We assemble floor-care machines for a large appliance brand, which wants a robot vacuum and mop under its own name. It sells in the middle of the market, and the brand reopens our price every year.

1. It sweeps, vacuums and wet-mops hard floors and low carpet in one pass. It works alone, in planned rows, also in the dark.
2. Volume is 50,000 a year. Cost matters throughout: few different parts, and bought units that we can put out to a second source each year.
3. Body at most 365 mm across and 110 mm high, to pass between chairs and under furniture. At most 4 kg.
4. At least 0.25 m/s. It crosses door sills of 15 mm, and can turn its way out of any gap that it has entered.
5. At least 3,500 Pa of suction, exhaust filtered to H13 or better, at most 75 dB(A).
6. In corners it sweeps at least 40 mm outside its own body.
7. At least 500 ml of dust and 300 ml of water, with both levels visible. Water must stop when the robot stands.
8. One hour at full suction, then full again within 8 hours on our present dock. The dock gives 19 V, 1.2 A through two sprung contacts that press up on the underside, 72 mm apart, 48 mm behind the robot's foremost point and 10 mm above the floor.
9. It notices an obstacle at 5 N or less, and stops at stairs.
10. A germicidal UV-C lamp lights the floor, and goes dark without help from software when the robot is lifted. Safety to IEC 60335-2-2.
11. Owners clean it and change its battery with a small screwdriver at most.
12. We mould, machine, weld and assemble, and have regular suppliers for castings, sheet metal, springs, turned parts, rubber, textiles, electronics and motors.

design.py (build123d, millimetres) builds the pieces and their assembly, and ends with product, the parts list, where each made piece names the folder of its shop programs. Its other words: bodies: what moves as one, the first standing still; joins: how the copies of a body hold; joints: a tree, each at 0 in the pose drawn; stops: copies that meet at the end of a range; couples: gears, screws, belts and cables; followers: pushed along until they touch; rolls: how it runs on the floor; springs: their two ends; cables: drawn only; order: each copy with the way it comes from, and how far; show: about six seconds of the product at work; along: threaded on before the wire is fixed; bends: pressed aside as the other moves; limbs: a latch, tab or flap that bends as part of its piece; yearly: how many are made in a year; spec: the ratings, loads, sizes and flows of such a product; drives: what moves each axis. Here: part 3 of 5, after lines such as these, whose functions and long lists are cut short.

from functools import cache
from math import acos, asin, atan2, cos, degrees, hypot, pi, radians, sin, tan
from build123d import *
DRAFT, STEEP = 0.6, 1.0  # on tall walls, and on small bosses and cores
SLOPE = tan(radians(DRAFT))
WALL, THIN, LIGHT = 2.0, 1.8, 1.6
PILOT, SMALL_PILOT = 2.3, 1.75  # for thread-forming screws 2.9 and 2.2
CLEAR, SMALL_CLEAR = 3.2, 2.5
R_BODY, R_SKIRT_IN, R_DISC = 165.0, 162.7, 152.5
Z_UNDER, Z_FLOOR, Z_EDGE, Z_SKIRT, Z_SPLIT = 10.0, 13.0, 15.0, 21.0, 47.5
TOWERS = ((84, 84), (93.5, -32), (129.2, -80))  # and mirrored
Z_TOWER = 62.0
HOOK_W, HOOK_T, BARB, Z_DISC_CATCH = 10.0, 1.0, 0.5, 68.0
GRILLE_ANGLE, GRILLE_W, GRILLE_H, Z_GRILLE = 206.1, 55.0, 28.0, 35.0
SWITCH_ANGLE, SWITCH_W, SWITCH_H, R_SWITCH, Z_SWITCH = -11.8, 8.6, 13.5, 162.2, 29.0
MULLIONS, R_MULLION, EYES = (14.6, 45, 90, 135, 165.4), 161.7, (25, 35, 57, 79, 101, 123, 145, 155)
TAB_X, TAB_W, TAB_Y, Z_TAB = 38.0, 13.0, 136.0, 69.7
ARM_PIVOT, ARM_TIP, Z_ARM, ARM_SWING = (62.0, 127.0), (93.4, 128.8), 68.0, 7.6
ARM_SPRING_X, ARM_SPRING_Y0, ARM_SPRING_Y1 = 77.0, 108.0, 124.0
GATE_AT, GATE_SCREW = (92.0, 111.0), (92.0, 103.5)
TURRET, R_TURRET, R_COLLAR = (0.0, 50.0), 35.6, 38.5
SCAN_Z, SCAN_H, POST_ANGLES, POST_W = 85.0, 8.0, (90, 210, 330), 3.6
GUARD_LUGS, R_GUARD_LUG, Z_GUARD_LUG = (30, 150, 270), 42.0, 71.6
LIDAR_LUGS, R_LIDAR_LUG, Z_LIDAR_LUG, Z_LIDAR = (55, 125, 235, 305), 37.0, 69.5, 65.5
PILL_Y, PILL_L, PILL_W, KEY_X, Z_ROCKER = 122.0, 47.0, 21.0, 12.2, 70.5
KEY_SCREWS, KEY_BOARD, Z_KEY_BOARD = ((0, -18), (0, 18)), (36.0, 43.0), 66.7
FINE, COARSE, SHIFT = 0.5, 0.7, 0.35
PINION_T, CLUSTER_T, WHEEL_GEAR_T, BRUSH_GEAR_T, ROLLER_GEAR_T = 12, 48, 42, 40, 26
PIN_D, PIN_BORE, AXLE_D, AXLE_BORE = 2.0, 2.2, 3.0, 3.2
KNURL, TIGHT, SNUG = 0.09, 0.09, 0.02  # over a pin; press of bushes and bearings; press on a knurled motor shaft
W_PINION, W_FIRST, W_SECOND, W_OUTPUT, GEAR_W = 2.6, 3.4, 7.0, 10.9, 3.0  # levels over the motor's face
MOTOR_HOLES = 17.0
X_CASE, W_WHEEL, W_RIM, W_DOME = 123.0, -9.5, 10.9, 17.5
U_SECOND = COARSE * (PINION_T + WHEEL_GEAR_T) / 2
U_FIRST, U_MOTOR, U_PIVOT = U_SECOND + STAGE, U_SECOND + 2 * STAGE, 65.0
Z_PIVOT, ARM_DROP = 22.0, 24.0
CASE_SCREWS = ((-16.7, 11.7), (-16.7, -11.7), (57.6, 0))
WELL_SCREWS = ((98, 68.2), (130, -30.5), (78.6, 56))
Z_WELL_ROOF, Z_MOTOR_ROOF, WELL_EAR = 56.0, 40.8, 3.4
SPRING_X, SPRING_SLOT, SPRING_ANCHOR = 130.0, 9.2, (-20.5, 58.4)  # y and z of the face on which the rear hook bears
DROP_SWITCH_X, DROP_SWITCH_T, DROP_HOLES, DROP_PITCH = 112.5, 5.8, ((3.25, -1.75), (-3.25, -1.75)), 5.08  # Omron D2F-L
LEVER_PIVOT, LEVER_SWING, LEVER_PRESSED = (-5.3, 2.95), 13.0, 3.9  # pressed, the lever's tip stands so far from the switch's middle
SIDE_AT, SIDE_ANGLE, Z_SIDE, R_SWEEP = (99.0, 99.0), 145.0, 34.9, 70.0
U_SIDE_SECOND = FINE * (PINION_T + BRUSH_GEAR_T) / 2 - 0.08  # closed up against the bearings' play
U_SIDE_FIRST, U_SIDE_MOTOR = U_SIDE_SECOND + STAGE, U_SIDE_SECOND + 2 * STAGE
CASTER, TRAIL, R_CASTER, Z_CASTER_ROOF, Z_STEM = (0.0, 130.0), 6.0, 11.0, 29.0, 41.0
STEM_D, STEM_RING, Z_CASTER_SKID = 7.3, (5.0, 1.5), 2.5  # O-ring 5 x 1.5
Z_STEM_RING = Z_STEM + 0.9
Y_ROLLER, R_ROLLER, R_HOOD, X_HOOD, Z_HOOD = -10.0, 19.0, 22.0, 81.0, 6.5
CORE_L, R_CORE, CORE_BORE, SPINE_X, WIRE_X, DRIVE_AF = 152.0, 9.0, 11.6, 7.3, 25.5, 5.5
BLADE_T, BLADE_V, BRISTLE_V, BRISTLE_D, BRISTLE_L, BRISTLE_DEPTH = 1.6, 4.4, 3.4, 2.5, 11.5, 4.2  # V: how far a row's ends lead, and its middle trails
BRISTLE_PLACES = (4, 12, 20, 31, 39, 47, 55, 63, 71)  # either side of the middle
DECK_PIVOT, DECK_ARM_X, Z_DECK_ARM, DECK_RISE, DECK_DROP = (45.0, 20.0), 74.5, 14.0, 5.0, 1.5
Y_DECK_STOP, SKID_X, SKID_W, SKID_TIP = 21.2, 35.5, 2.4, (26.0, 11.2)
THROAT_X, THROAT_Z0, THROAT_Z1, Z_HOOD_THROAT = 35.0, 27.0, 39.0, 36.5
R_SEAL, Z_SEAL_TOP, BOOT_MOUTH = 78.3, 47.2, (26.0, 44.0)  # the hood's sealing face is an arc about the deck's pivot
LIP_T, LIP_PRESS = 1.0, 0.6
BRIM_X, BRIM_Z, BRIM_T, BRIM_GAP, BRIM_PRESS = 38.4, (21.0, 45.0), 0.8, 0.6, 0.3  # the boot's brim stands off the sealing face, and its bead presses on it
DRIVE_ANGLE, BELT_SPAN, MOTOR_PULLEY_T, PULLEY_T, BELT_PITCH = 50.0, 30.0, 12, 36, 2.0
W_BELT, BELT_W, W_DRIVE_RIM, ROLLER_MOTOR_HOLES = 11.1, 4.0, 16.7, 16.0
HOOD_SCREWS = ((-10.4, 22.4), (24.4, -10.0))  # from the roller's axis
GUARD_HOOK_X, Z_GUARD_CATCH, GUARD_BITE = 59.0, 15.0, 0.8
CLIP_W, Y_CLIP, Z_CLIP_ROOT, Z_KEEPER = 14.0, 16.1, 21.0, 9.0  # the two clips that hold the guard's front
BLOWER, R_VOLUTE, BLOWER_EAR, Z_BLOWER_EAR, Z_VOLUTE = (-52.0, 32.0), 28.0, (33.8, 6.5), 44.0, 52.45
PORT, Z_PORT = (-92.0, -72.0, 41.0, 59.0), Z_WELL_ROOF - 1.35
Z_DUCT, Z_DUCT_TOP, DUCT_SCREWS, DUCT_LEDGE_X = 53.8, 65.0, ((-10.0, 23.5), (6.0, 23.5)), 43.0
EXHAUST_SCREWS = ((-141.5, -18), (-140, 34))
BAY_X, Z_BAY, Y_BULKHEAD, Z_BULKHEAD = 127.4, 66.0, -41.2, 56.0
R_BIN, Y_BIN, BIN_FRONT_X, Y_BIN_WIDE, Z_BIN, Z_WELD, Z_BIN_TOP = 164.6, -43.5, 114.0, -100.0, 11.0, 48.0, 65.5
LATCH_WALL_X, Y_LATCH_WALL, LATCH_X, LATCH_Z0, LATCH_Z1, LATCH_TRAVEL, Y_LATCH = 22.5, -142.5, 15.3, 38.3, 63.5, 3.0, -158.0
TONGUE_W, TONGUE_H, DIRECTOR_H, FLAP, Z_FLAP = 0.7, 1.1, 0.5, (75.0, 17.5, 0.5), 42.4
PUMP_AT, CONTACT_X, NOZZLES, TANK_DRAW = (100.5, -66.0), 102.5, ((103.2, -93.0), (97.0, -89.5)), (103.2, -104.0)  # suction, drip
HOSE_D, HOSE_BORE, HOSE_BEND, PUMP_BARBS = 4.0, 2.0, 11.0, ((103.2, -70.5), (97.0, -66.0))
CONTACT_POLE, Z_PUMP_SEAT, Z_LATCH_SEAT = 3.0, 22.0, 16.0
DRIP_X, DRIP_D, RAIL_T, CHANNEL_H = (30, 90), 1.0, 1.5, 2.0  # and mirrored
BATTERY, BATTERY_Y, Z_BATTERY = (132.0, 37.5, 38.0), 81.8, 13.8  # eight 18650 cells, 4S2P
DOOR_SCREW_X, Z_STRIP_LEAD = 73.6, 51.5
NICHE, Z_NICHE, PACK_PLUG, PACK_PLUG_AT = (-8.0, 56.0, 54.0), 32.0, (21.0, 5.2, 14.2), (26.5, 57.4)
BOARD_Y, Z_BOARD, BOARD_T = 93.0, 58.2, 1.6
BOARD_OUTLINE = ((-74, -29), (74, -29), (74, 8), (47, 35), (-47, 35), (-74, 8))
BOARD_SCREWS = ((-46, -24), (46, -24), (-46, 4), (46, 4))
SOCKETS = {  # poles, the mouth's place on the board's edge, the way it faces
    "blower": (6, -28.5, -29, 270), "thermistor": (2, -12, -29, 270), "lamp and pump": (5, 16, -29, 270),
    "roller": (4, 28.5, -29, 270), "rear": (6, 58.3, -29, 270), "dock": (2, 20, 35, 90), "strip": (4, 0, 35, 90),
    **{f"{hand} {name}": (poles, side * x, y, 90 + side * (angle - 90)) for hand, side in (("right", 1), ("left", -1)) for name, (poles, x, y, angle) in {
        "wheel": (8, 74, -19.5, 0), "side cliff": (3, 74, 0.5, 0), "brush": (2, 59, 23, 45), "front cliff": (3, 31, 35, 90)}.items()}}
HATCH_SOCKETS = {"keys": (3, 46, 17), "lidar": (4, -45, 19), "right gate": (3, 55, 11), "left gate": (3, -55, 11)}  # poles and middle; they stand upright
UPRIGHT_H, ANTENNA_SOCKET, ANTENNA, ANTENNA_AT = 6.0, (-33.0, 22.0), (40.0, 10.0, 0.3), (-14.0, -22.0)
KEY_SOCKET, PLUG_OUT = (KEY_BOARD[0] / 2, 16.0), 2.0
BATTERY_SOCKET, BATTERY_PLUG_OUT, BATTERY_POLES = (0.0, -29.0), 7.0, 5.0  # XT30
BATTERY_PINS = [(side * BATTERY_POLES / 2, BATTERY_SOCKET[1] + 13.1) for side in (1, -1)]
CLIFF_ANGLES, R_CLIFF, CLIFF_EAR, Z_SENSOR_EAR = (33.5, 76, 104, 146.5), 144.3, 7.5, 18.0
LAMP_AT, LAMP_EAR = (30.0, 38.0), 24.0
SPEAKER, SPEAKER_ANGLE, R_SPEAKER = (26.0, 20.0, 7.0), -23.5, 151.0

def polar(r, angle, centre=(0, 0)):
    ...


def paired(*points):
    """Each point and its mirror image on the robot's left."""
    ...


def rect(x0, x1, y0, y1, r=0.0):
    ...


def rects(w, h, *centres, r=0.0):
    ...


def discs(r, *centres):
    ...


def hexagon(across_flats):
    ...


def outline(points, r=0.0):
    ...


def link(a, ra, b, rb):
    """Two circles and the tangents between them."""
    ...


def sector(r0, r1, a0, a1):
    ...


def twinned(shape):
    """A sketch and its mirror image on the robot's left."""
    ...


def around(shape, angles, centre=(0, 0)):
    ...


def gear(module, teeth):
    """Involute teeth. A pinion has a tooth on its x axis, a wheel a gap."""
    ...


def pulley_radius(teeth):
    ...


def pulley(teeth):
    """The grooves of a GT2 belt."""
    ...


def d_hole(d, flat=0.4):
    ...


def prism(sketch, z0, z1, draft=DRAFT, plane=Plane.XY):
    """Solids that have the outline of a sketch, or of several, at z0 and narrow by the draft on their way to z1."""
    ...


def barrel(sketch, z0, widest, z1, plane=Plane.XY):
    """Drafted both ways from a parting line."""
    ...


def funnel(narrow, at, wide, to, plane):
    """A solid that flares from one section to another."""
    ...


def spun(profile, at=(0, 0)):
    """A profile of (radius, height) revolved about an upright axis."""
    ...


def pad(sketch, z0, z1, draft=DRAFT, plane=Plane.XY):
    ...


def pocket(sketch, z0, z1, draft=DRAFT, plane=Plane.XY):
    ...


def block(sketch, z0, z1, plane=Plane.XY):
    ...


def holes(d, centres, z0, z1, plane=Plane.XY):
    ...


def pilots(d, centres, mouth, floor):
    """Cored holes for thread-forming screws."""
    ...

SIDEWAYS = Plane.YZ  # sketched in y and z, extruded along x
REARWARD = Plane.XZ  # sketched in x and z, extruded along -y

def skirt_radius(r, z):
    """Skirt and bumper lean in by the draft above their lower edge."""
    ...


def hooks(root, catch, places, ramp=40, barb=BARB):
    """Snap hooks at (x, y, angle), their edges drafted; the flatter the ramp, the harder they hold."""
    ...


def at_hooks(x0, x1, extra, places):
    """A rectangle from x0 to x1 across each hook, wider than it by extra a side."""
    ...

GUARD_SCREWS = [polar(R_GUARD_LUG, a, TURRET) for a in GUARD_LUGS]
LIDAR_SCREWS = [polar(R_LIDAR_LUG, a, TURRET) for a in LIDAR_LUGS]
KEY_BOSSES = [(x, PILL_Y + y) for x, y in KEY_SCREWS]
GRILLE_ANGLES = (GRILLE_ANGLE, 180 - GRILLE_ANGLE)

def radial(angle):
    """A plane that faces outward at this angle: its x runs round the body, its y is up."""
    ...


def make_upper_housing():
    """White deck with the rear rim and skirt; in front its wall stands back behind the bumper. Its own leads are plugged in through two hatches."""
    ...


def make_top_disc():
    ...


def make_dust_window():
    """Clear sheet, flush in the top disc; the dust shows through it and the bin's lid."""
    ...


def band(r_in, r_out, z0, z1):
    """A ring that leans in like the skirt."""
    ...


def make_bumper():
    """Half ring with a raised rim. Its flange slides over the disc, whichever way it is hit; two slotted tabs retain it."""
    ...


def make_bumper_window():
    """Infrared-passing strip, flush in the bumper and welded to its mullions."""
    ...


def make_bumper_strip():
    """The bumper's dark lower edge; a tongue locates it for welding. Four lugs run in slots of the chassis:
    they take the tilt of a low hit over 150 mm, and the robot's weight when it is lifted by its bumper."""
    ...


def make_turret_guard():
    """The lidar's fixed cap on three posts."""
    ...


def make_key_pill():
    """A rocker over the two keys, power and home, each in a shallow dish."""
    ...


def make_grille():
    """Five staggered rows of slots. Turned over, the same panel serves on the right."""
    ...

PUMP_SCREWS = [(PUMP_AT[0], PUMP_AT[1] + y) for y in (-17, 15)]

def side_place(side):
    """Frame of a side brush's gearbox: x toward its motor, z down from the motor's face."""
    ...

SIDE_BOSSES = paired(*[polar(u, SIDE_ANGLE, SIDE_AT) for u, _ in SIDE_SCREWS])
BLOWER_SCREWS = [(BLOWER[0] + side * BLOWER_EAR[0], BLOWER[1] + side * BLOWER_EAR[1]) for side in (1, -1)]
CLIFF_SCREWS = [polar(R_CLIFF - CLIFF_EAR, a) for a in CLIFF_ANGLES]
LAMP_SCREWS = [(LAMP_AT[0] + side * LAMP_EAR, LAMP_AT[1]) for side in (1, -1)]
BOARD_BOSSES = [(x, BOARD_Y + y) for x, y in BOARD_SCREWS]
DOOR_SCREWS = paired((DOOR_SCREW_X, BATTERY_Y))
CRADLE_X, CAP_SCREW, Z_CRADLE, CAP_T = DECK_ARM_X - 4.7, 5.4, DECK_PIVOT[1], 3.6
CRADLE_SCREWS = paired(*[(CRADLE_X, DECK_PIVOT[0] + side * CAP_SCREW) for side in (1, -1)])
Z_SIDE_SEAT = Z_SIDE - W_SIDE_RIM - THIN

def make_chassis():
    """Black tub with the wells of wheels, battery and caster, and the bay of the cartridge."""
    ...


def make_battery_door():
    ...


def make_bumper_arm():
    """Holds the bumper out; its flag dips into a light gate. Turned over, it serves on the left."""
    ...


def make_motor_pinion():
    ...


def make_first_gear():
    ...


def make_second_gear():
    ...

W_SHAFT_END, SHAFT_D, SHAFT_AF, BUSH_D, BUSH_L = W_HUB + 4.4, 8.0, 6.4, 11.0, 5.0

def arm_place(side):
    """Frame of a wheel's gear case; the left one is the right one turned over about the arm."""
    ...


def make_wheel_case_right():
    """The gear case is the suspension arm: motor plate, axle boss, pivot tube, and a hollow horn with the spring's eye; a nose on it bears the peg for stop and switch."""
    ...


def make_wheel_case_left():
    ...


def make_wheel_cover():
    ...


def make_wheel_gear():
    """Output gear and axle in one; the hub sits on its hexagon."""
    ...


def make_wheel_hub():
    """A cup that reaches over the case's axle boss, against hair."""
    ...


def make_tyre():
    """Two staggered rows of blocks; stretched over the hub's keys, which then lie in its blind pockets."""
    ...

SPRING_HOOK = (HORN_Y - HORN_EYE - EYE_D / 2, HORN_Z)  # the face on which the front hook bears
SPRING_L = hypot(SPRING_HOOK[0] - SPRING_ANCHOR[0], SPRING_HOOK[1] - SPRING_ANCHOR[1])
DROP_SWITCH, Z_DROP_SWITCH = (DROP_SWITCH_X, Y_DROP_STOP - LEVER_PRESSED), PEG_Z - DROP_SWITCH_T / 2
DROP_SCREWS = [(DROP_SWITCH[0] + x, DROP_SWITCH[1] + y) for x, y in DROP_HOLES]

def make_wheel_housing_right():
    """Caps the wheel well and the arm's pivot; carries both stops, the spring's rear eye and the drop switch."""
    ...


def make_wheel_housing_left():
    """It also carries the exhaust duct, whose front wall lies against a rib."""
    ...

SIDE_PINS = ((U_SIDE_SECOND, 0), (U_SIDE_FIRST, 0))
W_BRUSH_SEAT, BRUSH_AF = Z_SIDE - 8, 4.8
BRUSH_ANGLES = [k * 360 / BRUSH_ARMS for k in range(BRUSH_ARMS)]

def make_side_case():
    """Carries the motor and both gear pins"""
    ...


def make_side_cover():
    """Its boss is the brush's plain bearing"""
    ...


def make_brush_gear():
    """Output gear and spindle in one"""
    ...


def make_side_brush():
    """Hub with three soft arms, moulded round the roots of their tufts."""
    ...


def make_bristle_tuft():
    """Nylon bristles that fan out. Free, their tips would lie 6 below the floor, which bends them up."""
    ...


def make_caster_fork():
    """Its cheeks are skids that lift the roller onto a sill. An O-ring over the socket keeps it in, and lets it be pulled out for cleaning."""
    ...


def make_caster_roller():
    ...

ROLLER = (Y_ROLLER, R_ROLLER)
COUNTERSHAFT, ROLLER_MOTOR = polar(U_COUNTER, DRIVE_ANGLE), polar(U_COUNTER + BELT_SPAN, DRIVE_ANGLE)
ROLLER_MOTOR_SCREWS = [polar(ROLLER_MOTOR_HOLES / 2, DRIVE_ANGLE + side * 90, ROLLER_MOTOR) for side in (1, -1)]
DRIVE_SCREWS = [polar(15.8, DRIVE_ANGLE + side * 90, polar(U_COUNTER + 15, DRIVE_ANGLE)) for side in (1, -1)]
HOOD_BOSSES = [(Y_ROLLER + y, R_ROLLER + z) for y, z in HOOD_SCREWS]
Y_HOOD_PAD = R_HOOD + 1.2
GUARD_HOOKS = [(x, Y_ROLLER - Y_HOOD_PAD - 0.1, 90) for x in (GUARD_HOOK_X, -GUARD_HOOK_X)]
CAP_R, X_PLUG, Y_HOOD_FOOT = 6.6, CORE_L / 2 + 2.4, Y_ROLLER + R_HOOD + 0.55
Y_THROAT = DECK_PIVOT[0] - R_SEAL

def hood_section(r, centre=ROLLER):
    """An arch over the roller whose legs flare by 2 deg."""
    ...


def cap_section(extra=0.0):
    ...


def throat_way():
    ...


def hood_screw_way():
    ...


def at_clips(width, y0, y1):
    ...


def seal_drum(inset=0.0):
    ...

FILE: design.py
def make_brush_hood():
    """The floating roller chamber, with its throat and two arms that pivot in the chassis. Pressed back by a finger, its two clips free the guard."""
    (y_top, z_top), (y_low, z_low) = HOOD_BOSSES
    with BuildPart() as part:
        block(hood_section(R_HOOD), -90, X_HOOD, SIDEWAYS)
        add(prism(rect(-X_HOOD - WALL, 100, -60, 40), Z_HOOD, 50), mode=Mode.INTERSECT)
        y_top_edge, roof = DECK_PIVOT[0] - (R_SEAL ** 2 - (Z_SEAL_TOP - DECK_PIVOT[1]) ** 2) ** 0.5, Z_HOOD_THROAT + THIN + 0.2
        throat = outline([(Y_THROAT - 0.15, Z_HOOD), (Y_THROAT, DECK_PIVOT[1]), (Y_THROAT, Z_SEAL_TOP), (y_top_edge + 1.2, Z_SEAL_TOP), (y_top_edge + 1.35, roof),
                          (Y_ROLLER - 1, roof), (Y_ROLLER - 1, Z_HOOD)]) & (discs(R_SEAL, DECK_PIVOT) + rect(-50, 0, 0, DECK_PIVOT[1]))
        add(prism(throat, -50, 50, 0, SIDEWAYS) & prism(rects(2 * THROAT_X + 7.8, 100), Z_HOOD, Z_SEAL_TOP))
        pad(at_clips(HOOK_W + 4, Y_ROLLER - Y_HOOD_PAD, Y_ROLLER), Z_HOOD, Z_GUARD_CATCH)
        pad(at_clips(HOOK_W + 4, Y_ROLLER - Y_HOOD_PAD - 1.5, Y_ROLLER - R_HOOD) - at_clips(HOOK_W + 0.4, -60, 0), Z_HOOD, Z_GUARD_CATCH - 4)  # end ribs
        nose = Y_CLIP + GUARD_BITE + 0.1
        clip = outline([(Y_HOOD_FOOT - 2, Z_HOOD), (Y_HOOD_FOOT, Z_HOOD), (Y_HOOD_FOOT + 0.16, Z_CLIP_ROOT), (Y_CLIP - 1.45, Z_CLIP_ROOT), (Y_CLIP - 1.05, Z_HOOD),
                        (Y_CLIP - 0.2, Z_HOOD), (nose, Z_KEEPER - 0.7), (nose, Z_KEEPER), (Y_CLIP, Z_KEEPER), (Y_CLIP - 0.15, Z_CLIP_ROOT + WALL), (Y_HOOD_FOOT - 2, Z_CLIP_ROOT + WALL)])
        add(prism(clip, -90, 90, 0, SIDEWAYS) & prism(at_clips(CLIP_W, 0, 30), Z_HOOD, Z_CLIP_ROOT + WALL))
        lugs = link((y_top, z_top), 2.3, (y_top, z_top - 7), 2.5) + (link((y_low, z_low), 2.3, (y_low - 0.6, z_low - 9), 3.1) & rect(0, 30, Z_HOOD, 30))
        add(prism(lugs, X_HOOD - 9, X_HOOD, 0, SIDEWAYS) & prism(rect(X_HOOD - 8, 100, -60, 40), Z_HOOD, 50))
        arm = outline([(Y_ROLLER + 15, Z_HOOD), (Y_ROLLER + 26.9, Z_HOOD), (Y_ROLLER + 27.1, Z_DECK_ARM), (DECK_PIVOT[0] + 4, Z_DECK_ARM),
                       (DECK_PIVOT[0] + 3.7, DECK_PIVOT[1] + 4), (Y_ROLLER + 15, DECK_PIVOT[1] + 11)])
        roots = prism(twinned(rect(DECK_ARM_X - 1.7, DECK_ARM_X + 1.7, 0, Y_ROLLER + 26.9)), Z_HOOD, 40)
        add(prism(arm, -90, 90, 0, SIDEWAYS) & (barrel(rects(3, 80, *paired((DECK_ARM_X, 20))), Z_HOOD, Z_DECK_ARM, 40) + roots))
        for side in (1, -1):
            block(discs(2, DECK_PIVOT), side * (CRADLE_X - 2.6), side * DECK_ARM_X, SIDEWAYS)
        add(prism(hood_section(R_HOOD - WALL), -90, 90, 0, SIDEWAYS) & prism(rect(-X_HOOD, 100, -60, 40), Z_HOOD, 50), mode=Mode.SUBTRACT)
        pocket(Pos(*ROLLER) * cap_section(0.1), -90, -X_HOOD + 1, 0, SIDEWAYS)
        add(throat_way() + hood_screw_way(), mode=Mode.SUBTRACT)
    return part.part


def throat_ring(extra):
    return rect(0.7 - THROAT_X - extra, THROAT_X - 0.7 + extra, THROAT_Z0 - extra, THROAT_Z1 + extra, 2.7 + extra)


Y_BOOT_WAIST, Y_BOOT_FLANGE = Y_BULKHEAD + 3, Y_BULKHEAD - 0.8


def boot_body(wall):
    """The boot's outside, or with no wall its bore: a funnel toward the hood, a waist, and a cup toward the bin."""
    mouth, reach = rect(-THROAT_X - wall, THROAT_X + wall, BOOT_MOUTH[0] - wall, BOOT_MOUTH[1] + wall, 5 + wall), -Y_BIN + 0.15 + LIP_PRESS
    return (funnel(throat_ring(0.3 + wall), -Y_BOOT_WAIST, mouth, -Y_THROAT - 5.5, REARWARD) + prism(throat_ring(0.3 + wall), -Y_BOOT_WAIST, -Y_BOOT_FLANGE, 0, REARWARD)
            + funnel(throat_ring(0.3 + 1.3 * wall), -Y_BOOT_FLANGE, throat_ring(2.6 + 1.3 * wall), reach, REARWARD))


def boot_brim(inset, stand_off):
    """The brim's outline, filled from the hood back to an arc that stands off the sealing face."""
    plan = rect(inset - BRIM_X, BRIM_X - inset, BRIM_Z[0] + inset, BRIM_Z[1] - inset, 3 - inset)
    return prism(plan, -Y_BOOT_WAIST, 0, 0, REARWARD) & seal_drum(-stand_off)


def boot_hollow():
    """The bore, and the room between brim and hood."""
    return boot_body(0) + boot_brim(LIP_T, BRIM_GAP) + seal_drum(BRIM_PRESS)


def make_throat_boot():
    """Rubber sleeve through the bulkhead, with a thin lip at each end. The front one, a soft brim with a bead, spans the floating throat in all its positions."""
    with BuildPart() as part:
        add([boot_body(LIP_T), boot_brim(0, BRIM_GAP + BRIM_T)])
        block(throat_ring(2.1), -Y_BOOT_WAIST - 0.4, -Y_BULKHEAD, REARWARD)
        block(throat_ring(5.5), -Y_BULKHEAD, -Y_BOOT_FLANGE, REARWARD)
        add(boot_hollow(), mode=Mode.SUBTRACT)
    return part.part


def drive_room(extra=0.0):
    return link((0, 0), 10.9 + extra, COUNTERSHAFT, 13.3 + extra) + link(COUNTERSHAFT, 13.3 + extra, ROLLER_MOTOR, 11.6 + extra)


def drive_plan():
    return drive_room(THIN) + link(DRIVE_SCREWS[0], 2.7, DRIVE_SCREWS[1], 2.7)


def make_drive_case(reamed=True):
    """Closes the hood's right end and holds motor, belt and gears; about the roller's axis."""
    with BuildPart() as part:
        block(hood_section(R_HOOD, (0, 0)) + link((0, 0), 8, HOOD_SCREWS[0], 2.8) + (link((8, HOOD_SCREWS[1][1]), 2.8, HOOD_SCREWS[1], 2.8) & rect(0, 40, Z_HOOD - R_ROLLER, 0)), 0, WALL)
        pad(drive_plan(), 0, W_DRIVE_RIM)
        pocket(drive_room(), W_DRIVE_RIM, WALL)
        pad(discs(10) + discs(2.4, COUNTERSHAFT), WALL, 6, STEEP)
        seat = (16 - TIGHT if reamed else 15.4) / 2  # of the 688 bearing; it ends in a drill's point
        add(spun([(0, 0), (7, 0), (7, 1 - (seat - 7) * 0.6), (seat, 1), (seat, 6), (0, 6)]), mode=Mode.SUBTRACT)
        holes(AXLE_D, [COUNTERSHAFT], 0, 6)
        holes(10.4, [ROLLER_MOTOR], 0, WALL)
        holes(2.8, ROLLER_MOTOR_SCREWS, 0, WALL)
        holes(SMALL_CLEAR, HOOD_SCREWS, 0, WALL)
        pilots(SMALL_PILOT, DRIVE_SCREWS, W_DRIVE_RIM, 9)
        pocket(discs(1.4, *DRIVE_SCREWS), 0, 10, STEEP)
    return part.part


def make_drive_cover():
    with BuildPart() as part:
        block(drive_plan(), W_DRIVE_RIM, W_DRIVE_RIM + LIGHT)
        block(discs(3.2, COUNTERSHAFT), W_DRIVE_RIM, W_DRIVE_RIM + LIGHT + 1.6)
        holes(AXLE_D + 0.04, [COUNTERSHAFT], W_DRIVE_RIM, W_DRIVE_RIM + 1.8)
        holes(SMALL_CLEAR, DRIVE_SCREWS, W_DRIVE_RIM, W_DRIVE_RIM + LIGHT)
    return part.part


def make_motor_pulley():
    with BuildPart() as part:
        block(discs(3.1), 7.5, W_BELT - 1.1)
        block(discs(5), W_BELT - 1.2, W_BELT - 0.2)
        block(pulley(MOTOR_PULLEY_T), W_BELT - 0.2, W_BELT + BELT_W + 0.4)
        pocket(d_hole(2.3 - SNUG), 7, 17, 0)
    return part.part


def make_counter_pulley():
    """Large pulley and pinion in one. Its bore runs greased on the countershaft."""
    top = W_DRIVE_RIM - 0.3
    with BuildPart() as part:
        block(gear(COARSE, PINION_T), 6.2, W_BELT - 0.3)
        block(pulley(PULLEY_T), W_BELT - 0.3, top - 1)
        block(discs(pulley_radius(PULLEY_T) + 1.3), top - 1, top)
        pocket(discs(8.8) - discs(3.4), top, top - 3.4)
        holes(AXLE_BORE, [(0, 0)], 6, top)
    return part.part


def make_belt():
    """GT2, 110 long and 4 wide."""
    with BuildPart() as part:
        inner, outer = (link(COUNTERSHAFT, pulley_radius(PULLEY_T) + t, ROLLER_MOTOR, pulley_radius(MOTOR_PULLEY_T) + t) for t in (0, 0.8))
        block(outer - inner, W_BELT, W_BELT + BELT_W)
    return part.part


def make_roller_gear():
    """Runs in a 688 bearing; its square drives the roller."""
    with BuildPart() as part:
        block(gear(COARSE, ROLLER_GEAR_T), 6.6, W_BELT - 0.7)
        block(discs(5), 6, 7)
        block(discs((8 + TIGHT) / 2), 0.5, 6)
        pad(rects(DRIVE_AF, DRIVE_AF, r=0.3), 0.5, -10)
        pocket(discs(2.2), W_BELT, 2, STEEP)
        pocket(discs(1.2), 2, -8.4)
    return part.part


def v_lead(z):
    """From 1 at the roller's ends to -1 in its middle: the rows' ends lead, and sweep dirt toward the throat."""
    return 4 * abs(z) / CORE_L - 1


def bristle_places():
    """The floor of each tuft's hole, its z pointing out; the tips lie on the roller's circle."""
    row = [(BRISTLE_V * v_lead(z), side * z) for z in BRISTLE_PLACES for side in (1, -1)]
    return [Rot(0, 0, turn) * Pos(x, (R_ROLLER ** 2 - (abs(x) + 2) ** 2) ** 0.5 - BRISTLE_L, z) * Rot(-90, 0, 0) for turn in (0, 180) for x, z in row]


def core_bore(side):
    return prism(Rot(0, 0, 30) * hexagon(CORE_BORE), side * CORE_L / 2, 0, 0.55)


def collars(r_in, r_out):
    return [prism(discs(r_out) - discs(r_in), side * WIRE_X - 1.5, side * WIRE_X + 1.5, 0) for side in (1, -1)]


def core_seats():
    """Two drafted flats for the blades' spines, and two grooves for their collars."""
    flat = outline([(SPINE_X, 0), (SPINE_X - 0.1, -8), (12, -8), (12, 8), (SPINE_X - 0.1, 8)])
    return [prism(around(flat, (0, 180)), -CORE_L / 2, CORE_L / 2, 0), *collars(R_CORE - 1, R_CORE + 1)]


def core_bosses(extra=0.0):
    boss = prism(discs(2.3 + extra), -3, BRISTLE_DEPTH + extra)
    return [place * boss for place in bristle_places()]


def make_roller_core():
    """A tube with two V rows of cored bosses for the tufts."""
    with BuildPart() as part:
        block(discs(R_CORE), -CORE_L / 2, CORE_L / 2)
        add(core_seats(), mode=Mode.SUBTRACT)
        add(core_bosses())
        hole = spun([(0, -0.15), (BRISTLE_D / 2 - BRISTLE_DEPTH * SLOPE, 0), (BRISTLE_D / 2, BRISTLE_DEPTH), (0, BRISTLE_DEPTH)])
        add([*[place * hole for place in bristle_places()], core_bore(1), core_bore(-1)], mode=Mode.SUBTRACT)
    return part.part


def blade_section(z):
    y, half, x, tip = -BLADE_V * v_lead(z), BLADE_T / 2, SPINE_X + 1.9, R_ROLLER + 1
    blade = [(x + 0.3, y - half), (tip, y - 0.75 * half), (tip, y + 0.75 * half), (x + 0.3, y + half)]
    return outline([(SPINE_X - 1, -5.9), (x, -5.9), *blade, (x, 5.9), (SPINE_X - 1, 5.9)])


def make_roller_blade():
    """Two V-shaped blades, moulded over the core and tied round it by two collars; they are slit where the guard's wires pass."""
    with BuildPart(mode=Mode.PRIVATE) as blade:
        for z in (-CORE_L / 2, 0, CORE_L / 2):
            with BuildSketch(Plane.XY.offset(z)):
                add(blade_section(z))
        loft(ruled=True)
        add(prism(discs(R_ROLLER - 0.05), -CORE_L, CORE_L, 0), mode=Mode.INTERSECT)
        add(collars(11.7, R_ROLLER + 1), mode=Mode.SUBTRACT)
    with BuildPart() as part:
        add([blade.part, Rot(0, 0, 180) * blade.part, *collars(R_CORE - 2, R_CORE + 0.2)])
        add(prism(discs(R_CORE), -CORE_L / 2, CORE_L / 2, 0) - core_seats(), mode=Mode.SUBTRACT)
    return part.part


def make_roller_tuft():
    """Folded round a wire anchor, and driven into its hole by the tufting machine."""
    with BuildPart() as part:
        add(spun([(0, 0), (BRISTLE_D / 2 + SNUG - BRISTLE_DEPTH * SLOPE, 0), (BRISTLE_D / 2 + SNUG, BRISTLE_DEPTH), (1.9, BRISTLE_L), (0, BRISTLE_L)]))
    return part.part


def roller_plug():
    """Flange against hair and a spigot in the core; z = 0 at the core's end."""
    block(discs(13), 0, X_PLUG - CORE_L / 2)
    pad(Rot(0, 0, 30) * hexagon(CORE_BORE - 0.05), 0, -8.4)


def make_drive_plug():
    """The socket's mouth flares, so that the roller can be tilted out of the hood once the guard is off."""
    end = X_PLUG - CORE_L / 2
    with BuildPart() as part:
        roller_plug()
        pocket(rects(DRIVE_AF + 0.55, DRIVE_AF + 0.55), end, -6.4)
        pocket(rects(DRIVE_AF + 1.5, DRIVE_AF + 1.5), end, 0, 12)
    return part.part


def make_idle_plug():
    end = X_PLUG - CORE_L / 2
    with BuildPart() as part:
        roller_plug()
        pad(discs(2.7), end, end + 1.2, STEEP)
        block(discs(2.02), end + 1.2, end + 5.2)
        pocket(discs(3.8), -8.4, 0.4)
    return part.part


def make_bearing_cap():
    """Carries the 684 bearing and slides into the hood's left wall; z points left."""
    face = X_PLUG + 1.2
    with BuildPart() as part:
        block(discs(9), face - 0.3, X_HOOD - 0.25)
        pad(cap_section(), X_HOOD - 0.25, face + 6)
        pocket(rect(-5.2, 5.2, -11.1, -6, 1), face + 6, X_HOOD + 1.2)
        holes(9 - TIGHT, [(0, 0)], face - 1, face + 4)
        holes(7.4, [(0, 0)], face, face + 4.6)
    return part.part


Z_GUARD, Y_GUARD = Z_HOOD - 2.4, Y_HOOD_PAD + 2.6
SKID_HEEL = (Y_ROLLER + Y_GUARD - 3, Z_GUARD)

def skid_ramp():
    """All that lies under the line of the guard's skids."""
    return prism(outline([SKID_HEEL, SKID_TIP, (SKID_TIP[0], 0), (SKID_HEEL[0], 0)]), -90, 90, 0, SIDEWAYS)


def make_brush_guard():
    """Frame under the roller: two hooks behind, two keepers for the hood's clips in front, so that it fits one way only.
    Its skids run up into the chassis and lift it over a sill."""
    y_keeper, top = Y_CLIP + 2.1, Z_KEEPER + WALL
    with BuildPart() as part:
        block(rect(-86.4, X_HOOD + WALL, Y_ROLLER - Y_GUARD, Y_ROLLER + Y_GUARD, 3), Z_GUARD, Z_HOOD)
        add(barrel(twinned(rect(SKID_X - SKID_W / 2, SKID_X + SKID_W / 2, Y_HOOD_FOOT + 0.3, SKID_TIP[0])), Z_GUARD, Z_HOOD, SKID_TIP[1] + 1.2))
        add(barrel(at_clips(CLIP_W + 4.4, Y_HOOD_FOOT + 0.05, y_keeper) - at_clips(CLIP_W + 0.4, 0, 30), Z_GUARD, Z_HOOD, top))  # these posts also bear on the hood
        block(at_clips(CLIP_W + 2, Y_CLIP + 0.1, y_keeper - 0.1), Z_KEEPER, top)
        add(skid_ramp(), mode=Mode.SUBTRACT)
        pocket(at_clips(CLIP_W + 0.4, Y_HOOD_FOOT, 30), 0, Z_HOOD, 0)
        pad(rect(-X_PLUG, X_PLUG, Y_ROLLER - 18.7, Y_ROLLER - 16), Z_GUARD, Z_GUARD - 2, STEEP)
        add(hooks(Z_HOOD, Z_GUARD_CATCH, GUARD_HOOKS, ramp=0, barb=GUARD_BITE + 0.1))
        pocket(rect(-X_PLUG - 0.6, X_PLUG + 0.6, Y_ROLLER - 17.05, Y_ROLLER + 17.05), Z_GUARD - 2, Z_HOOD, STEEP)
        pocket(at_hooks(-0.1, 2, 0.5, GUARD_HOOKS), 0, Z_HOOD, 0)
        pocket(rects(1.05, 44.2, *paired((WIRE_X, Y_ROLLER))), Z_HOOD - 1, Z_HOOD, 0)
    return part.part


def make_floor_lip():
    with BuildPart() as part:
        block(rects(2 * X_PLUG - 2, 5, r=0.6), 0, 1)
    return part.part


# ---------------------------------------------------------------- springs and boards
ARM_SPRING = dict(wire=0.45, outer=4.8, active_coils=10, free_length=21.0, fitted_length=ARM_SPRING_Y1 - ARM_SPRING_Y0, ends="closed")
LATCH_SPRING = dict(wire=0.6, outer=5.8, active_coils=12, free_length=30.0, fitted_length=LATCH_Z0 - Z_LATCH_SEAT, ends="closed")
WHEEL_SPRING = dict(wire=1.0, outer=8.0, active_coils=30, free_length=43.0, fitted_length=round(SPRING_L, 1), ends="hooks")


def make_tube(outer, bore, length):
    with BuildPart() as part:
        block(discs(outer / 2) - discs(bore / 2), 0, length)
    return part.part


def coil(spring):
    return make_tube(spring["outer"], spring["outer"] - 2 * spring["wire"], spring["fitted_length"])


def make_bumper_spring():
    return coil(ARM_SPRING)


def make_latch_spring():
    return coil(LATCH_SPRING)


def make_wheel_spring():
    """Presses the tyre down with 9 N, the arm's weight included, and with 2.8 N at full drop. Its crossed hooks lie within the drawn length"""
    return coil(WHEEL_SPRING)


def make_main_board():
    with BuildPart() as part:
        block(outline(BOARD_OUTLINE), 0, BOARD_T)
        holes(2.7, BOARD_SCREWS, 0, BOARD_T)
        holes(1.9, BATTERY_PINS, 0, BOARD_T)
    return part.part


def make_key_board():
    with BuildPart() as part:
        block(rects(*KEY_BOARD), 0, BOARD_T)
        holes(2.7, KEY_SCREWS, 0, BOARD_T)
    return part.part


# ---------------------------------------------------------------- bought parts
def make_tapping_screw(d, length):
    head, high = round(1.9 * d, 1), 0.83 * d
    with BuildPart() as part:
        add(spun([(0, -length), (0.1 * d, -length), (d / 2, 0.8 * d - length), (d / 2, 0), (head / 2, 0), (head / 2, 0.58 * high), (0.33 * head, high), (0, high)]))
        pocket(rects(0.5 * head, 0.5) + rects(0.5, 0.5 * head), high / 2, high, 0)
    return part.part


def make_machine_screw(d, length):
    r, high = {2: (2.0, 1.6), 2.5: (2.5, 2.1), 3: (2.8, 2.4)}[d]  # ISO 7045
    with BuildPart() as part:
        add(spun([(0, -length), (0.38 * d, -length), (d / 2, 0.12 * d - length), (d / 2, 0), (r, 0), (r, 0.45 * high), (0.58 * r, high), (0, high)]))
    return part.part


def make_pin(d, length, knurl=None):
    """A straight knurl between two heights bites into the pin's moulded seat; it is drawn as its envelope."""
    with BuildPart() as part:
        block(discs(d / 2), 0, length)
        chamfer(part.edges().filter_by(GeomType.CIRCLE), d / 10)
        if knurl:
            block(discs((d + KNURL) / 2), *knurl)
    return part.part


def make_motor(d, length, boss, shaft, spacing, thread):
    """A brushed can motor: its face at z = 0, two tapped holes on y, two solder tags behind."""
    with BuildPart() as part:
        block(discs(d / 2), -length, 0)
        fillet(part.edges().filter_by(GeomType.CIRCLE), 0.8)
        block(discs(boss / 2), 0, 1.7)
        block(rects(0.5, 2, *paired((d / 2 - 3, 0))), -length - 1.5, -length)
        holes(d - 7, [(0, 0)], 2.5 - length, -4)
        holes(shaft + 0.05, [(0, 0)], -length, 2)
        holes(thread, [(0, side * spacing / 2) for side in (1, -1)], -3.5, 0)
    return part.part


def make_motor_shaft(sizes, tail, reach):
    """Armature and shaft, with a flat at its end, whose knurl is left out"""
    d, length, _, shaft, *_ = sizes
    with BuildPart() as part:
        block(discs(d / 2 - 3.9), 2.7 - length, -4.2)
        block(discs(shaft / 2), -tail, 2.2)
        block(d_hole(shaft, 0.415), 2.2, reach)
    return part.part


WHEEL_MOTOR, SIDE_MOTOR, ROLLER_MOTOR_SIZE = (24.4, 30.8, 6.4, 2.0, MOTOR_HOLES, 3.0), (24.4, 18.4, 6.4, 2.0, MOTOR_HOLES, 2.0), (27.7, 38.0, 10.0, 2.3, ROLLER_MOTOR_HOLES, 2.5)


def make_encoder_board():
    """Its two Hall sensors stand one and a half of the magnet's poles apart, in quadrature."""
    with BuildPart() as part:
        block(discs(11.5) - discs(2), 0, 1.2)
        block(rects(3, 4, polar(8.8, 135), polar(8.8, 225)), -2.6, 0)
    return part.part


def make_drop_switch():
    with BuildPart() as part:
        block(rects(12.8, 6.5), 0, DROP_SWITCH_T)
        block(rects(0.4, 3.5, *[(k * DROP_PITCH, -5) for k in (-1, 0, 1)]), 2.45, 3.35)
        pocket(rect(-0.6, 3.8, 0.4, 4) + discs(0.7, LEVER_PIVOT), 0.8, 5, 0)
        holes(2.1, DROP_HOLES, 0, DROP_SWITCH_T)
    return part.part


def make_switch_lever():
    """The hinged lever, with the button under it."""
    with BuildPart() as part:
        block(outline([(-5.5, 3.25), (5.7, 6.25), (5.65, 6.45), (-5.55, 3.45)]) + discs(0.65, LEVER_PIVOT), 0.85, 4.95)
        block(outline([(0.1, 2.8), (2.9, 2.8), (2.9, 5.6), (0.1, 4.85)]), 1.5, 4.3)
    return part.part


def make_blower():
    """Volute with the inlet on top and the outlet turned upward, the motor under it."""
    x0, x1, y0, y1 = PORT
    with BuildPart() as part:
        add(spun([(0, 25), (15, 25), (15, 35), (20, 37), (R_VOLUTE, Z_BLOWER_EAR), (R_VOLUTE, Z_VOLUTE), (0, Z_VOLUTE)], BLOWER))
        block(link(polar(18, 100, BLOWER), 9, (x0 + 10, y0 + 9), 8.9), Z_BLOWER_EAR, Z_VOLUTE)
        block(rect(*PORT, 2), Z_BLOWER_EAR, Z_PORT)
        block(link(*[v for at in BLOWER_SCREWS for v in (at, 5)]), Z_BLOWER_EAR, Z_BLOWER_EAR + WALL)
        pocket(discs(R_VOLUTE - 1.5, BLOWER) + link(polar(18, 100, BLOWER), 7.5, (x0 + 10, y0 + 9), 7.2), Z_BLOWER_EAR + 0.8, Z_VOLUTE - 1, 0)
        pocket(discs(12.5, BLOWER) + rect(x0 + 2, x1 - 2, y0 + 2, y1 - 2, 1), Z_BLOWER_EAR + 1, Z_WELL_ROOF, 0)
        holes(3.05, [BLOWER], 26, Z_VOLUTE)
        holes(19, [BLOWER], 28, 41)
        holes(6.2, BLOWER_SCREWS, Z_BLOWER_EAR, Z_VOLUTE)
    return part.part


def make_impeller():
    with BuildPart() as part:
        block(discs(1.5), 26.1, Z_BLOWER_EAR + 4)
        block(discs(9), 28.2, 40.8)
        block(discs(22), Z_BLOWER_EAR + 1.2, Z_BLOWER_EAR + 2)
        block(around(outline([(8, 0), (21, -5), (21, -4.2), (8, 0.8)]), range(0, 360, 40)), Z_BLOWER_EAR + 2, Z_VOLUTE - 1.4)
    return part.part


def make_lidar_base():
    """Bearing housing with a nose for the belt motor, on four lugs."""
    with BuildPart() as part:
        block(discs(30), Z_LIDAR, 79.5)
        block(link((0, 0), 20, (42, 0), 11), Z_LIDAR, Z_LIDAR_LUG)
        block(discs(10.5, (42, 0)), 54, Z_LIDAR)
        block(around(link((25, 0), 3.6, (R_LIDAR_LUG, 0), 3), LIDAR_LUGS), Z_LIDAR_LUG - WALL, Z_LIDAR_LUG)
        holes(SMALL_CLEAR, [polar(R_LIDAR_LUG, a) for a in LIDAR_LUGS], 60, 75)
        holes(25.1, [(0, 0)], 70, 80)
    return part.part


def make_lidar_head():
    """Laser and imager turn together behind two lenses."""
    with BuildPart() as part:
        block(discs(30.5), 80, 93)
        chamfer(part.edges().sort_by(Axis.Z)[-1], 2)
        block(discs(12.5), 70.05, 80)
        pocket(discs(3.2, *paired((13, SCAN_Z))), -24, -32, 0, REARWARD)
    return part.part


def make_battery():
    length, width, height = BATTERY
    with BuildPart() as part:
        block(rects(width, height, (0, height / 2), r=9.2), -length / 2, length / 2, SIDEWAYS)
        chamfer(part.faces().filter_by(Axis.X).edges(), 1.5)
    return part.part


def sensor(body, nose, height, ears):
    """A housing that stands on the floor and looks down through a window in it."""
    with BuildPart() as part:
        block(rects(*body, r=1), Z_FLOOR, Z_FLOOR + height)
        block(rects(*nose, r=1), Z_UNDER + 0.4, Z_FLOOR)
        block(Sketch() + [link((0, 0), 2.6, ear, 2.6) for ear in ears], Z_SENSOR_EAR, Z_SENSOR_EAR + LIGHT)
        holes(SMALL_CLEAR, ears, Z_SENSOR_EAR, Z_SENSOR_EAR + LIGHT)
    return part.part


def make_cliff_sensor():
    return sensor((8, 14), (5, 10), 12, [(-CLIFF_EAR, 0)])


def make_uv_lamp():
    return sensor((40, 14), (34, 9), 10, [(-LAMP_EAR, 0), (LAMP_EAR, 0)])


def make_light_gate():
    ear = (0, GATE_SCREW[1] - GATE_AT[1])
    with BuildPart() as part:
        block(rects(7, 8), Z_ARM - 4, Z_ARM + 4)
        block(link((0, -2), 2.6, ear, 2.6), Z_LIDAR_LUG - WALL, Z_LIDAR_LUG)
        pocket(rect(-5, 5, -1.5, 5), Z_ARM - 1.5, Z_ARM + 1.5, 0)
        holes(SMALL_CLEAR, [ear], 60, 75)
    return part.part


def make_sensor_strip():
    """A flexible circuit with eight infrared pairs, stuck on the mullions behind the bumper's window."""
    r = skirt_radius(R_MULLION, 47)
    with BuildPart() as part:
        add(band(R_MULLION - 0.3, R_MULLION, 43, Z_STRIP_LEAD + 3) & prism(sector(150, 170, MULLIONS[0] - 0.5, MULLIONS[-1] + 0.5), 0, 60, 0))
        block(around(rect(r - 0.1, r + 1.1, -3, 3), EYES), 45, 49)
    return part.part


def make_mop_sensor():
    with BuildPart() as part:
        block(rects(6, 6, r=0.5), 0, 3)
    return part.part


def make_magnet():
    with BuildPart() as part:
        block(discs(3), 0, 3)
        chamfer(part.edges().filter_by(GeomType.CIRCLE), 0.15)
    return part.part


def make_speaker():
    """A closed box whose cone faces +x."""
    width, height, depth = SPEAKER
    with BuildPart() as part:
        block(rect(0, depth, -width / 2, width / 2, 1), 0, height)
        pocket(rects(width - 5, height - 5, (0, height / 2), r=7), depth - 1, depth, 0, SIDEWAYS)
    return part.part


def make_main_switch():
    with BuildPart() as part:
        block(rects(SWITCH_W - 0.1, SWITCH_H - 0.1), -11, 0)
        block(rects(10.5, 15), 0, 1)
        block(rects(SWITCH_W + 1, 4), -THIN - 1, -THIN)
        block(outline([(-5, 1), (5, 1), (5, 1.3), (-5, 2.6)]), -3, 3, SIDEWAYS)
    return part.part


def make_key_switch():
    with BuildPart() as part:
        block(rects(5.2, 5.2), 0, 1.5)
    return part.part


def make_key_dome():
    with BuildPart() as part:
        block(discs(1.5), 1.5, Z_ROCKER + 0.6 - Z_KEY_BOARD - BOARD_T)
    return part.part


def make_pump():
    (x, y), z = PUMP_AT, Z_PUMP_SEAT
    with BuildPart() as part:
        block(link(*[v for at in PUMP_SCREWS for v in (at, 3)]), z, z + LIGHT)
        block(rect(x - 6, x + 6, y - 13, y + 11, 2), z - 2, z + 14)
        block(discs(HOSE_BORE / 2 + 0.15, *PUMP_BARBS), z + 14, z + 18)
        holes(SMALL_CLEAR, PUMP_SCREWS, z, z + LIGHT)
        holes(1.5, PUMP_BARBS, z + 11, z + 18)
        pocket(link(PUMP_BARBS[0], 1.5, PUMP_BARBS[1], 1.5), z + 10, z + 12.5, 0)
    return part.part


def make_hose(*corners):
    with BuildPart() as part:
        with BuildLine() as path:
            FilletPolyline(*corners, radius=HOSE_BEND)
        with BuildSketch(Plane(corners[0], z_dir=Vector(corners[1]) - corners[0])):
            Circle(HOSE_D / 2)
            Circle(HOSE_BORE / 2, mode=Mode.SUBTRACT)
        sweep(path=path.wire())
    return part.part


def make_pump_hose(k):
    """From a barb of the pump, over to a nozzle in the floor: 0 sucks, 1 delivers."""
    z = Z_PUMP_SEAT + 14
    return make_hose((*PUMP_BARBS[k], z), (*PUMP_BARBS[k], z + 16), (*NOZZLES[k], z + 16), (*NOZZLES[k], Z_BIN + RAIL_T + CHANNEL_H + 1.4))


def make_socket(poles, pitch=2.0, depth=7.6, height=4.8):
    """A side-entry socket with its keyed plug; the mouth is at x = 0."""
    width = (poles - 1) * pitch + 2 * pitch - 0.1
    with BuildPart() as part:
        block(rect(-depth, 0, -width / 2, width / 2), 0, height)
        block(rect(0, PLUG_OUT, 0.3 - width / 2, width / 2 - 0.3), 0.5, height - 0.7)
        block(rect(0, PLUG_OUT, -pitch / 2, pitch / 2), height - 0.7, height - 0.2)
    return part.part


def make_upright_socket(poles, pitch=2.0):
    """A top-entry socket with its keyed plug."""
    width = (poles + 1) * pitch - 0.1
    with BuildPart() as part:
        block(rects(width, 4.5), 0, UPRIGHT_H)
        block(rects(width - 0.6, 3.3) + rects(pitch, 1, (0, 1.65)), UPRIGHT_H, UPRIGHT_H + PLUG_OUT)
    return part.part


def make_antenna_socket():
    """U.FL with its angled plug, which faces -y."""
    with BuildPart() as part:
        block(rects(2.6, 2.6), 0, 0.4)
        block(discs(1.1), 0.4, 2.4)
        block(rect(-0.8, 0.8, -3, 0), 1, 2.4)
    return part.part


def make_antenna():
    length, width, thickness = ANTENNA
    with BuildPart() as part:
        block(rects(length, width, r=1), 0, thickness)
        block(rects(2, 4, (0, 2.5), r=0.5), thickness, thickness + 1.4)
    return part.part


def make_battery_socket():
    """XT30 with its plug; the mouth is at x = 0."""
    with BuildPart() as part:
        block(rects(9.9, 5, (0, 2.5), r=1.2), -9, BATTERY_PLUG_OUT, SIDEWAYS)
        block(link((-3.1, -5.6), 1, (-3.1, 5.6), 1), 0, 2)
        block(rects(5, 2, *[(-11.5, side * BATTERY_POLES / 2) for side in (1, -1)]), 0, 3.5)
    return part.part


def make_pack_plug():
    """An XT30 (2+2) plug in its socket; the small poles are the thermistor's."""
    length, width, height = PACK_PLUG
    with BuildPart() as part:
        block(rects(width, height, (0, height / 2), r=1.2), -length / 2, length / 2, SIDEWAYS)
    return part.part


def make_contact_block(wall):
    """Holds two poles; its flanges grip a wall, and z = 0 is the wall's face toward its mate."""
    with BuildPart() as part:
        block(rects(11.8, 4.9), -wall, 0)
        block(rects(14, 7), -wall - 1, -wall)
        block(rects(14, 7), 0, 0.5)
        holes(1.5, paired((CONTACT_POLE, 0)), -wall - 1, 0.5)
    return part.part


def make_contact_pole(tail, head, reach):
    """A pad, or a sprung pin as it sits, pressed in by half of its 2 mm of travel."""
    with BuildPart() as part:
        block(discs(0.75), -tail, 0.5)
        block(discs(head / 2), 0.5, reach)
    return part.part


def make_o_ring(bore, cord):
    with BuildPart() as part:
        Torus((bore + cord) / 2, cord / 2)
    return part.part


def make_tab_sleeve():
    with BuildPart() as part:
        add(spun([(1.55, 0), (3, 0), (3, WALL + 0.6), (4.5, WALL + 0.6), (4.5, WALL + 1.4), (1.55, WALL + 1.4)]))
    return part.part


# ---------------------------------------------------------------- places
SIDES = (1, -1)  # right, left: the copies of a pair are numbered in this order
OVER = Rot(180, 0, 0)
ARMS, SIDE_DRIVES = [arm_place(side) for side in SIDES], [side_place(side) for side in SIDES]
DRIVE = Plane((X_HOOD, *ROLLER), x_dir=(0, 1, 0), z_dir=(1, 0, 0)).location
MESHED = Rot(0, 0, DRIVE_ANGLE)
ROLLER_AXIS = Pos(-X_HOOD, 0, 0) * DRIVE * MESHED
CAP = Plane((0, *ROLLER), x_dir=(0, -1, 0), z_dir=(-1, 0, 0)).location
BRUSH_MOTOR = DRIVE * Pos(*ROLLER_MOTOR) * MESHED
BRUSHES = [Location((side * SIDE_AT[0], SIDE_AT[1], 0), 90 + side * (SIDE_ANGLE - 90)) for side in SIDES]
FORWARD, BACKWARD, RIGHTWARD = Rot(-90, 0, 0), Rot(90, 0, 0), Rot(0, 90, 0)
WHEEL_MOTORS, SIDE_MOTORS = [at * Pos(U_MOTOR, 0) for at in ARMS], [at * Pos(U_SIDE_MOTOR, 0) for at in SIDE_DRIVES]
DROP_SWITCHES = [Pos(*DROP_SWITCH, Z_DROP_SWITCH), Pos(-DROP_SWITCH[0], DROP_SWITCH[1], Z_DROP_SWITCH + DROP_SWITCH_T) * Rot(0, 180, 0)]
WHEEL_SPRINGS = [Plane((side * SPRING_X, *SPRING_ANCHOR), x_dir=(1, 0, 0), z_dir=Vector(0, *SPRING_HOOK) - (0, *SPRING_ANCHOR)).location for side in SIDES]
PUMP_CONTACTS, SPRING_CONTACTS = Pos(CONTACT_X, Y_BIN, Z_WELD) * FORWARD, Pos(CONTACT_X, Y_BULKHEAD + 0.33, Z_WELD) * BACKWARD
FLAP_PLACE = Pos(0, Y_BIN - WALL - (Z_WELD - Z_FLAP) * SLOPE, Z_FLAP) * Rot(90 - DRAFT, 0, 0)
STRIP_SOCKET = Pos(0, skirt_radius(R_MULLION - 0.3, Z_STRIP_LEAD + 2.25) - 0.06, Z_STRIP_LEAD) * BACKWARD
Z_KEYS, Z_PUMP = Z_KEY_BOARD + BOARD_T, Z_PUMP_SEAT + LIGHT


def down(points, z):
    """Screws that are driven downward."""
    return [Pos(x, y, z) for x, y in points]


def up(points, z):
    return [Pos(x, y, z) * OVER for x, y in points]


def sockets(poles):
    return [Location((x, BOARD_Y + y, Z_BOARD + BOARD_T), angle) for n, x, y, angle in SOCKETS.values() if n == poles]


def upright_sockets(poles):
    return [Pos(x, BOARD_Y + y, Z_BOARD + BOARD_T) for n, x, y in HATCH_SOCKETS.values() if n == poles]


def within(frames, places):
    return [frame * place for frame in frames for place in places]


# Each piece's screws, in the order of their numbers
SCREWS = {
    "Screw 2.9x9.5": {
        "hubs": within(ARMS, up([(0, 0)], W_SHAFT_END - WALL)),
        "wells": down(paired(*WELL_SCREWS), Z_PIVOT + WELL_EAR),
        "side drives": down(SIDE_BOSSES, Z_SIDE_SEAT + 2 * THIN),
        "cradles": down(CRADLE_SCREWS, Z_CRADLE + CAP_T),
        "duct": down(DUCT_SCREWS, Z_DUCT + LIGHT),
        "housing": up(paired(*TOWERS), Z_TOWER - WALL),
        "tabs": down(paired((TAB_X, TAB_Y)), Z_TAB + WALL + 1.1),
        "blower": down(BLOWER_SCREWS, Z_BLOWER_EAR + WALL + 0.8)},
    "Screw 2x12": {
        "right switch": up(DROP_SCREWS, Z_DROP_SWITCH),
        "left switch": up([(-x, y) for x, y in DROP_SCREWS], Z_DROP_SWITCH)},
    "Screw 2.2x9.5": {
        "right cover": within(ARMS[:1], down(CASE_SCREWS, W_RIM + THIN)),
        "left cover": within(ARMS[1:], down(CASE_SCREWS, W_RIM + THIN)),
        "door": up(DOOR_SCREWS, Z_UNDER + THIN),
        "brushes": up(paired(SIDE_AT), Z_SIDE - W_BRUSH_SEAT - THIN)},
    "Screw 2.2x6.5": {
        "drive case": within([DRIVE], down(HOOD_SCREWS, WALL)),
        "drive cover": within([DRIVE], down(DRIVE_SCREWS, W_DRIVE_RIM + LIGHT)),
        "pump": down(PUMP_SCREWS, Z_PUMP),
        "sensors": down([*CLIFF_SCREWS, *LAMP_SCREWS], Z_SENSOR_EAR + LIGHT),
        "exhaust": down(EXHAUST_SCREWS, Z_WELL_ROOF + LIGHT),
        "board": down(BOARD_BOSSES, Z_BOARD + BOARD_T),
        "lidar": up(LIDAR_SCREWS, Z_LIDAR_LUG - WALL),
        "keys": up(KEY_BOSSES, Z_KEY_BOARD),
        "gates": up(paired(GATE_SCREW), Z_LIDAR_LUG - WALL),
        "bumper arms": up(paired(ARM_PIVOT), Z_ARM - 2.7),
        "turret": down(GUARD_SCREWS, Z_GUARD_LUG + THIN)},
    "Screw M3x5": {  # all motor screws have a locking patch
        "right motor": within(WHEEL_MOTORS[:1], down([(0, side * MOTOR_HOLES / 2) for side in SIDES], WALL)),
        "left motor": within(WHEEL_MOTORS[1:], down([(0, side * MOTOR_HOLES / 2) for side in SIDES], WALL))},
    "Screw M2.5x5": {"roller motor": within([DRIVE], down(ROLLER_MOTOR_SCREWS, WALL))},
    "Screw M2x5": {
        "right side motor": within(SIDE_MOTORS[:1], down([(0, side * MOTOR_HOLES / 2) for side in SIDES], WALL)),
        "left side motor": within(SIDE_MOTORS[1:], down([(0, side * MOTOR_HOLES / 2) for side in SIDES], WALL))}}


def screw_places(kind):
    return [place for places in SCREWS[kind].values() for place in places]


def copies(places, shape):
    return [place * shape for place in places]


if __name__ == "__main__":
    assembly = Compound(children=[
        Location() * make_chassis(),  # Chassis-1
        Location() * make_upper_housing(),  # Upper housing-1
        Location() * make_top_disc(),  # Top disc-1
        Location() * make_dust_window(),  # Dust window-1
        Pos(*TURRET) * make_turret_guard(),  # Turret guard-1
        Pos(0, PILL_Y) * make_key_pill(),  # Key pill-1
        *copies([radial(a).offset(R_BODY).location * Pos(0, Z_GRILLE) * Rot(0, 0, turn) for a, turn in zip(GRILLE_ANGLES[::-1], (180, 0))], make_grille()),  # Grille
        Location() * make_battery_door(),  # Battery door-1
        Location() * make_bumper(),  # Bumper-1
        Location() * make_bumper_window(),  # Bumper window-1
        Location() * make_bumper_strip(),  # Bumper strip-1
        Location() * make_sensor_strip(),  # Sensor strip-1
        *copies(down(paired((TAB_X, TAB_Y)), Z_TAB - 0.3), make_tab_sleeve()),  # Tab sleeve
        *copies([Pos(side * ARM_PIVOT[0], ARM_PIVOT[1], Z_ARM) * Rot(0, 90 - 90 * side, 0) for side in SIDES], make_bumper_arm()),  # Bumper arm
        *copies([Pos(side * ARM_SPRING_X, ARM_SPRING_Y0, Z_ARM) * FORWARD for side in SIDES], make_bumper_spring()),  # Bumper spring
        *copies(down(paired(GATE_AT), 0), make_light_gate()),  # Light gate
        ARMS[0] * make_wheel_case_right(),  # Right wheel case-1
        ARMS[1] * make_wheel_case_left(),  # Left wheel case-1
        Location() * make_wheel_housing_right(),  # Right wheel housing-1
        Location() * make_wheel_housing_left(),  # Left wheel housing-1
        *copies(ARMS, make_wheel_cover()),  # Wheel cover
        *copies(ARMS, make_wheel_gear()),  # Wheel gear
        *copies(ARMS, make_wheel_hub()),  # Wheel hub
        *copies(within(ARMS, [Pos(Z=W_WHEEL)]), make_tyre()),  # Tyre
        *copies(within(ARMS, [Pos(U_SECOND, 0, W_SECOND)]), make_second_gear()),  # Second gear
        *copies(within(ARMS, [Pos(U_FIRST, 0, W_FIRST)]) + within(SIDE_DRIVES, [Pos(U_SIDE_FIRST, 0, W_FIRST), Pos(U_SIDE_SECOND, 0, W_SECOND)]), make_first_gear()),  # First gear
        *copies(within(WHEEL_MOTORS + SIDE_MOTORS, [Pos(Z=W_PINION)]), make_motor_pinion()),  # Motor pinion
        *copies(WHEEL_MOTORS, make_motor(*WHEEL_MOTOR)),  # Wheel motor
        *copies(WHEEL_MOTORS, make_motor_shaft(WHEEL_MOTOR, 36, 7.4)),  # Wheel motor shaft
        *copies(within(WHEEL_MOTORS, [Pos(Z=-WHEEL_MOTOR[1] - 2.7)]), make_encoder_board()),  # Encoder board
        *copies(within(WHEEL_MOTORS, [Pos(Z=-36)]), make_tube(12, 2 - SNUG, 2)),  # Encoder magnet
        *copies(within(ARMS, [Pos(Z=WALL - BUSH_L), Pos(Z=W_DOME)]), make_tube(BUSH_D, SHAFT_D, BUSH_L)),  # Axle bush
        *copies(within(ARMS, [Pos(U_FIRST, 0)]), make_pin(PIN_D, 14, (0.4, 3))),  # Pin 2x14
        *copies(within(ARMS, [Pos(U_SECOND, 0)]), make_pin(PIN_D, 20, (0.4, 6))),  # Pin 2x20
        *copies(within(ARMS, down([(U_PIVOT, 0)], -20.2) + down([(U_PIVOT, 0)], -3.8)), make_pin(AXLE_D, 12, (4.4, 7.6))),  # Pivot pin
        *copies(WHEEL_SPRINGS, make_wheel_spring()),  # Wheel spring
        *copies(DROP_SWITCHES, make_drop_switch()),  # Drop switch
        *copies(DROP_SWITCHES, make_switch_lever()),  # Switch lever
        *copies(SIDE_DRIVES, make_side_case()),  # Side case
        *copies(SIDE_DRIVES, make_side_cover()),  # Side cover
        *copies(SIDE_DRIVES, make_brush_gear()),  # Brush gear
        *copies(SIDE_MOTORS, make_motor(*SIDE_MOTOR)),  # Side motor
        *copies(SIDE_MOTORS, make_motor_shaft(SIDE_MOTOR, 18, 7.4)),  # Side motor shaft
        *copies(within(SIDE_DRIVES, down(SIDE_PINS, 0.2)), make_pin(PIN_D, 16, (0.4, 2.9))),  # Pin 2x16
        *copies(BRUSHES, make_side_brush()),  # Side brush
        *copies(within(BRUSHES, [Rot(0, 0, a) for a in BRUSH_ANGLES]), make_bristle_tuft()),  # Bristle tuft
        Pos(*CASTER) * make_caster_fork(),  # Caster fork-1
        Pos(0, CASTER[1] - TRAIL, R_CASTER) * RIGHTWARD * make_caster_roller(),  # Caster roller-1
        Pos(-18, CASTER[1] - TRAIL, R_CASTER) * RIGHTWARD * make_pin(AXLE_D, 36, (26.4, 35.5)),  # Caster axle-1
        Pos(*CASTER, Z_STEM_RING) * make_o_ring(*STEM_RING),  # Caster ring-1
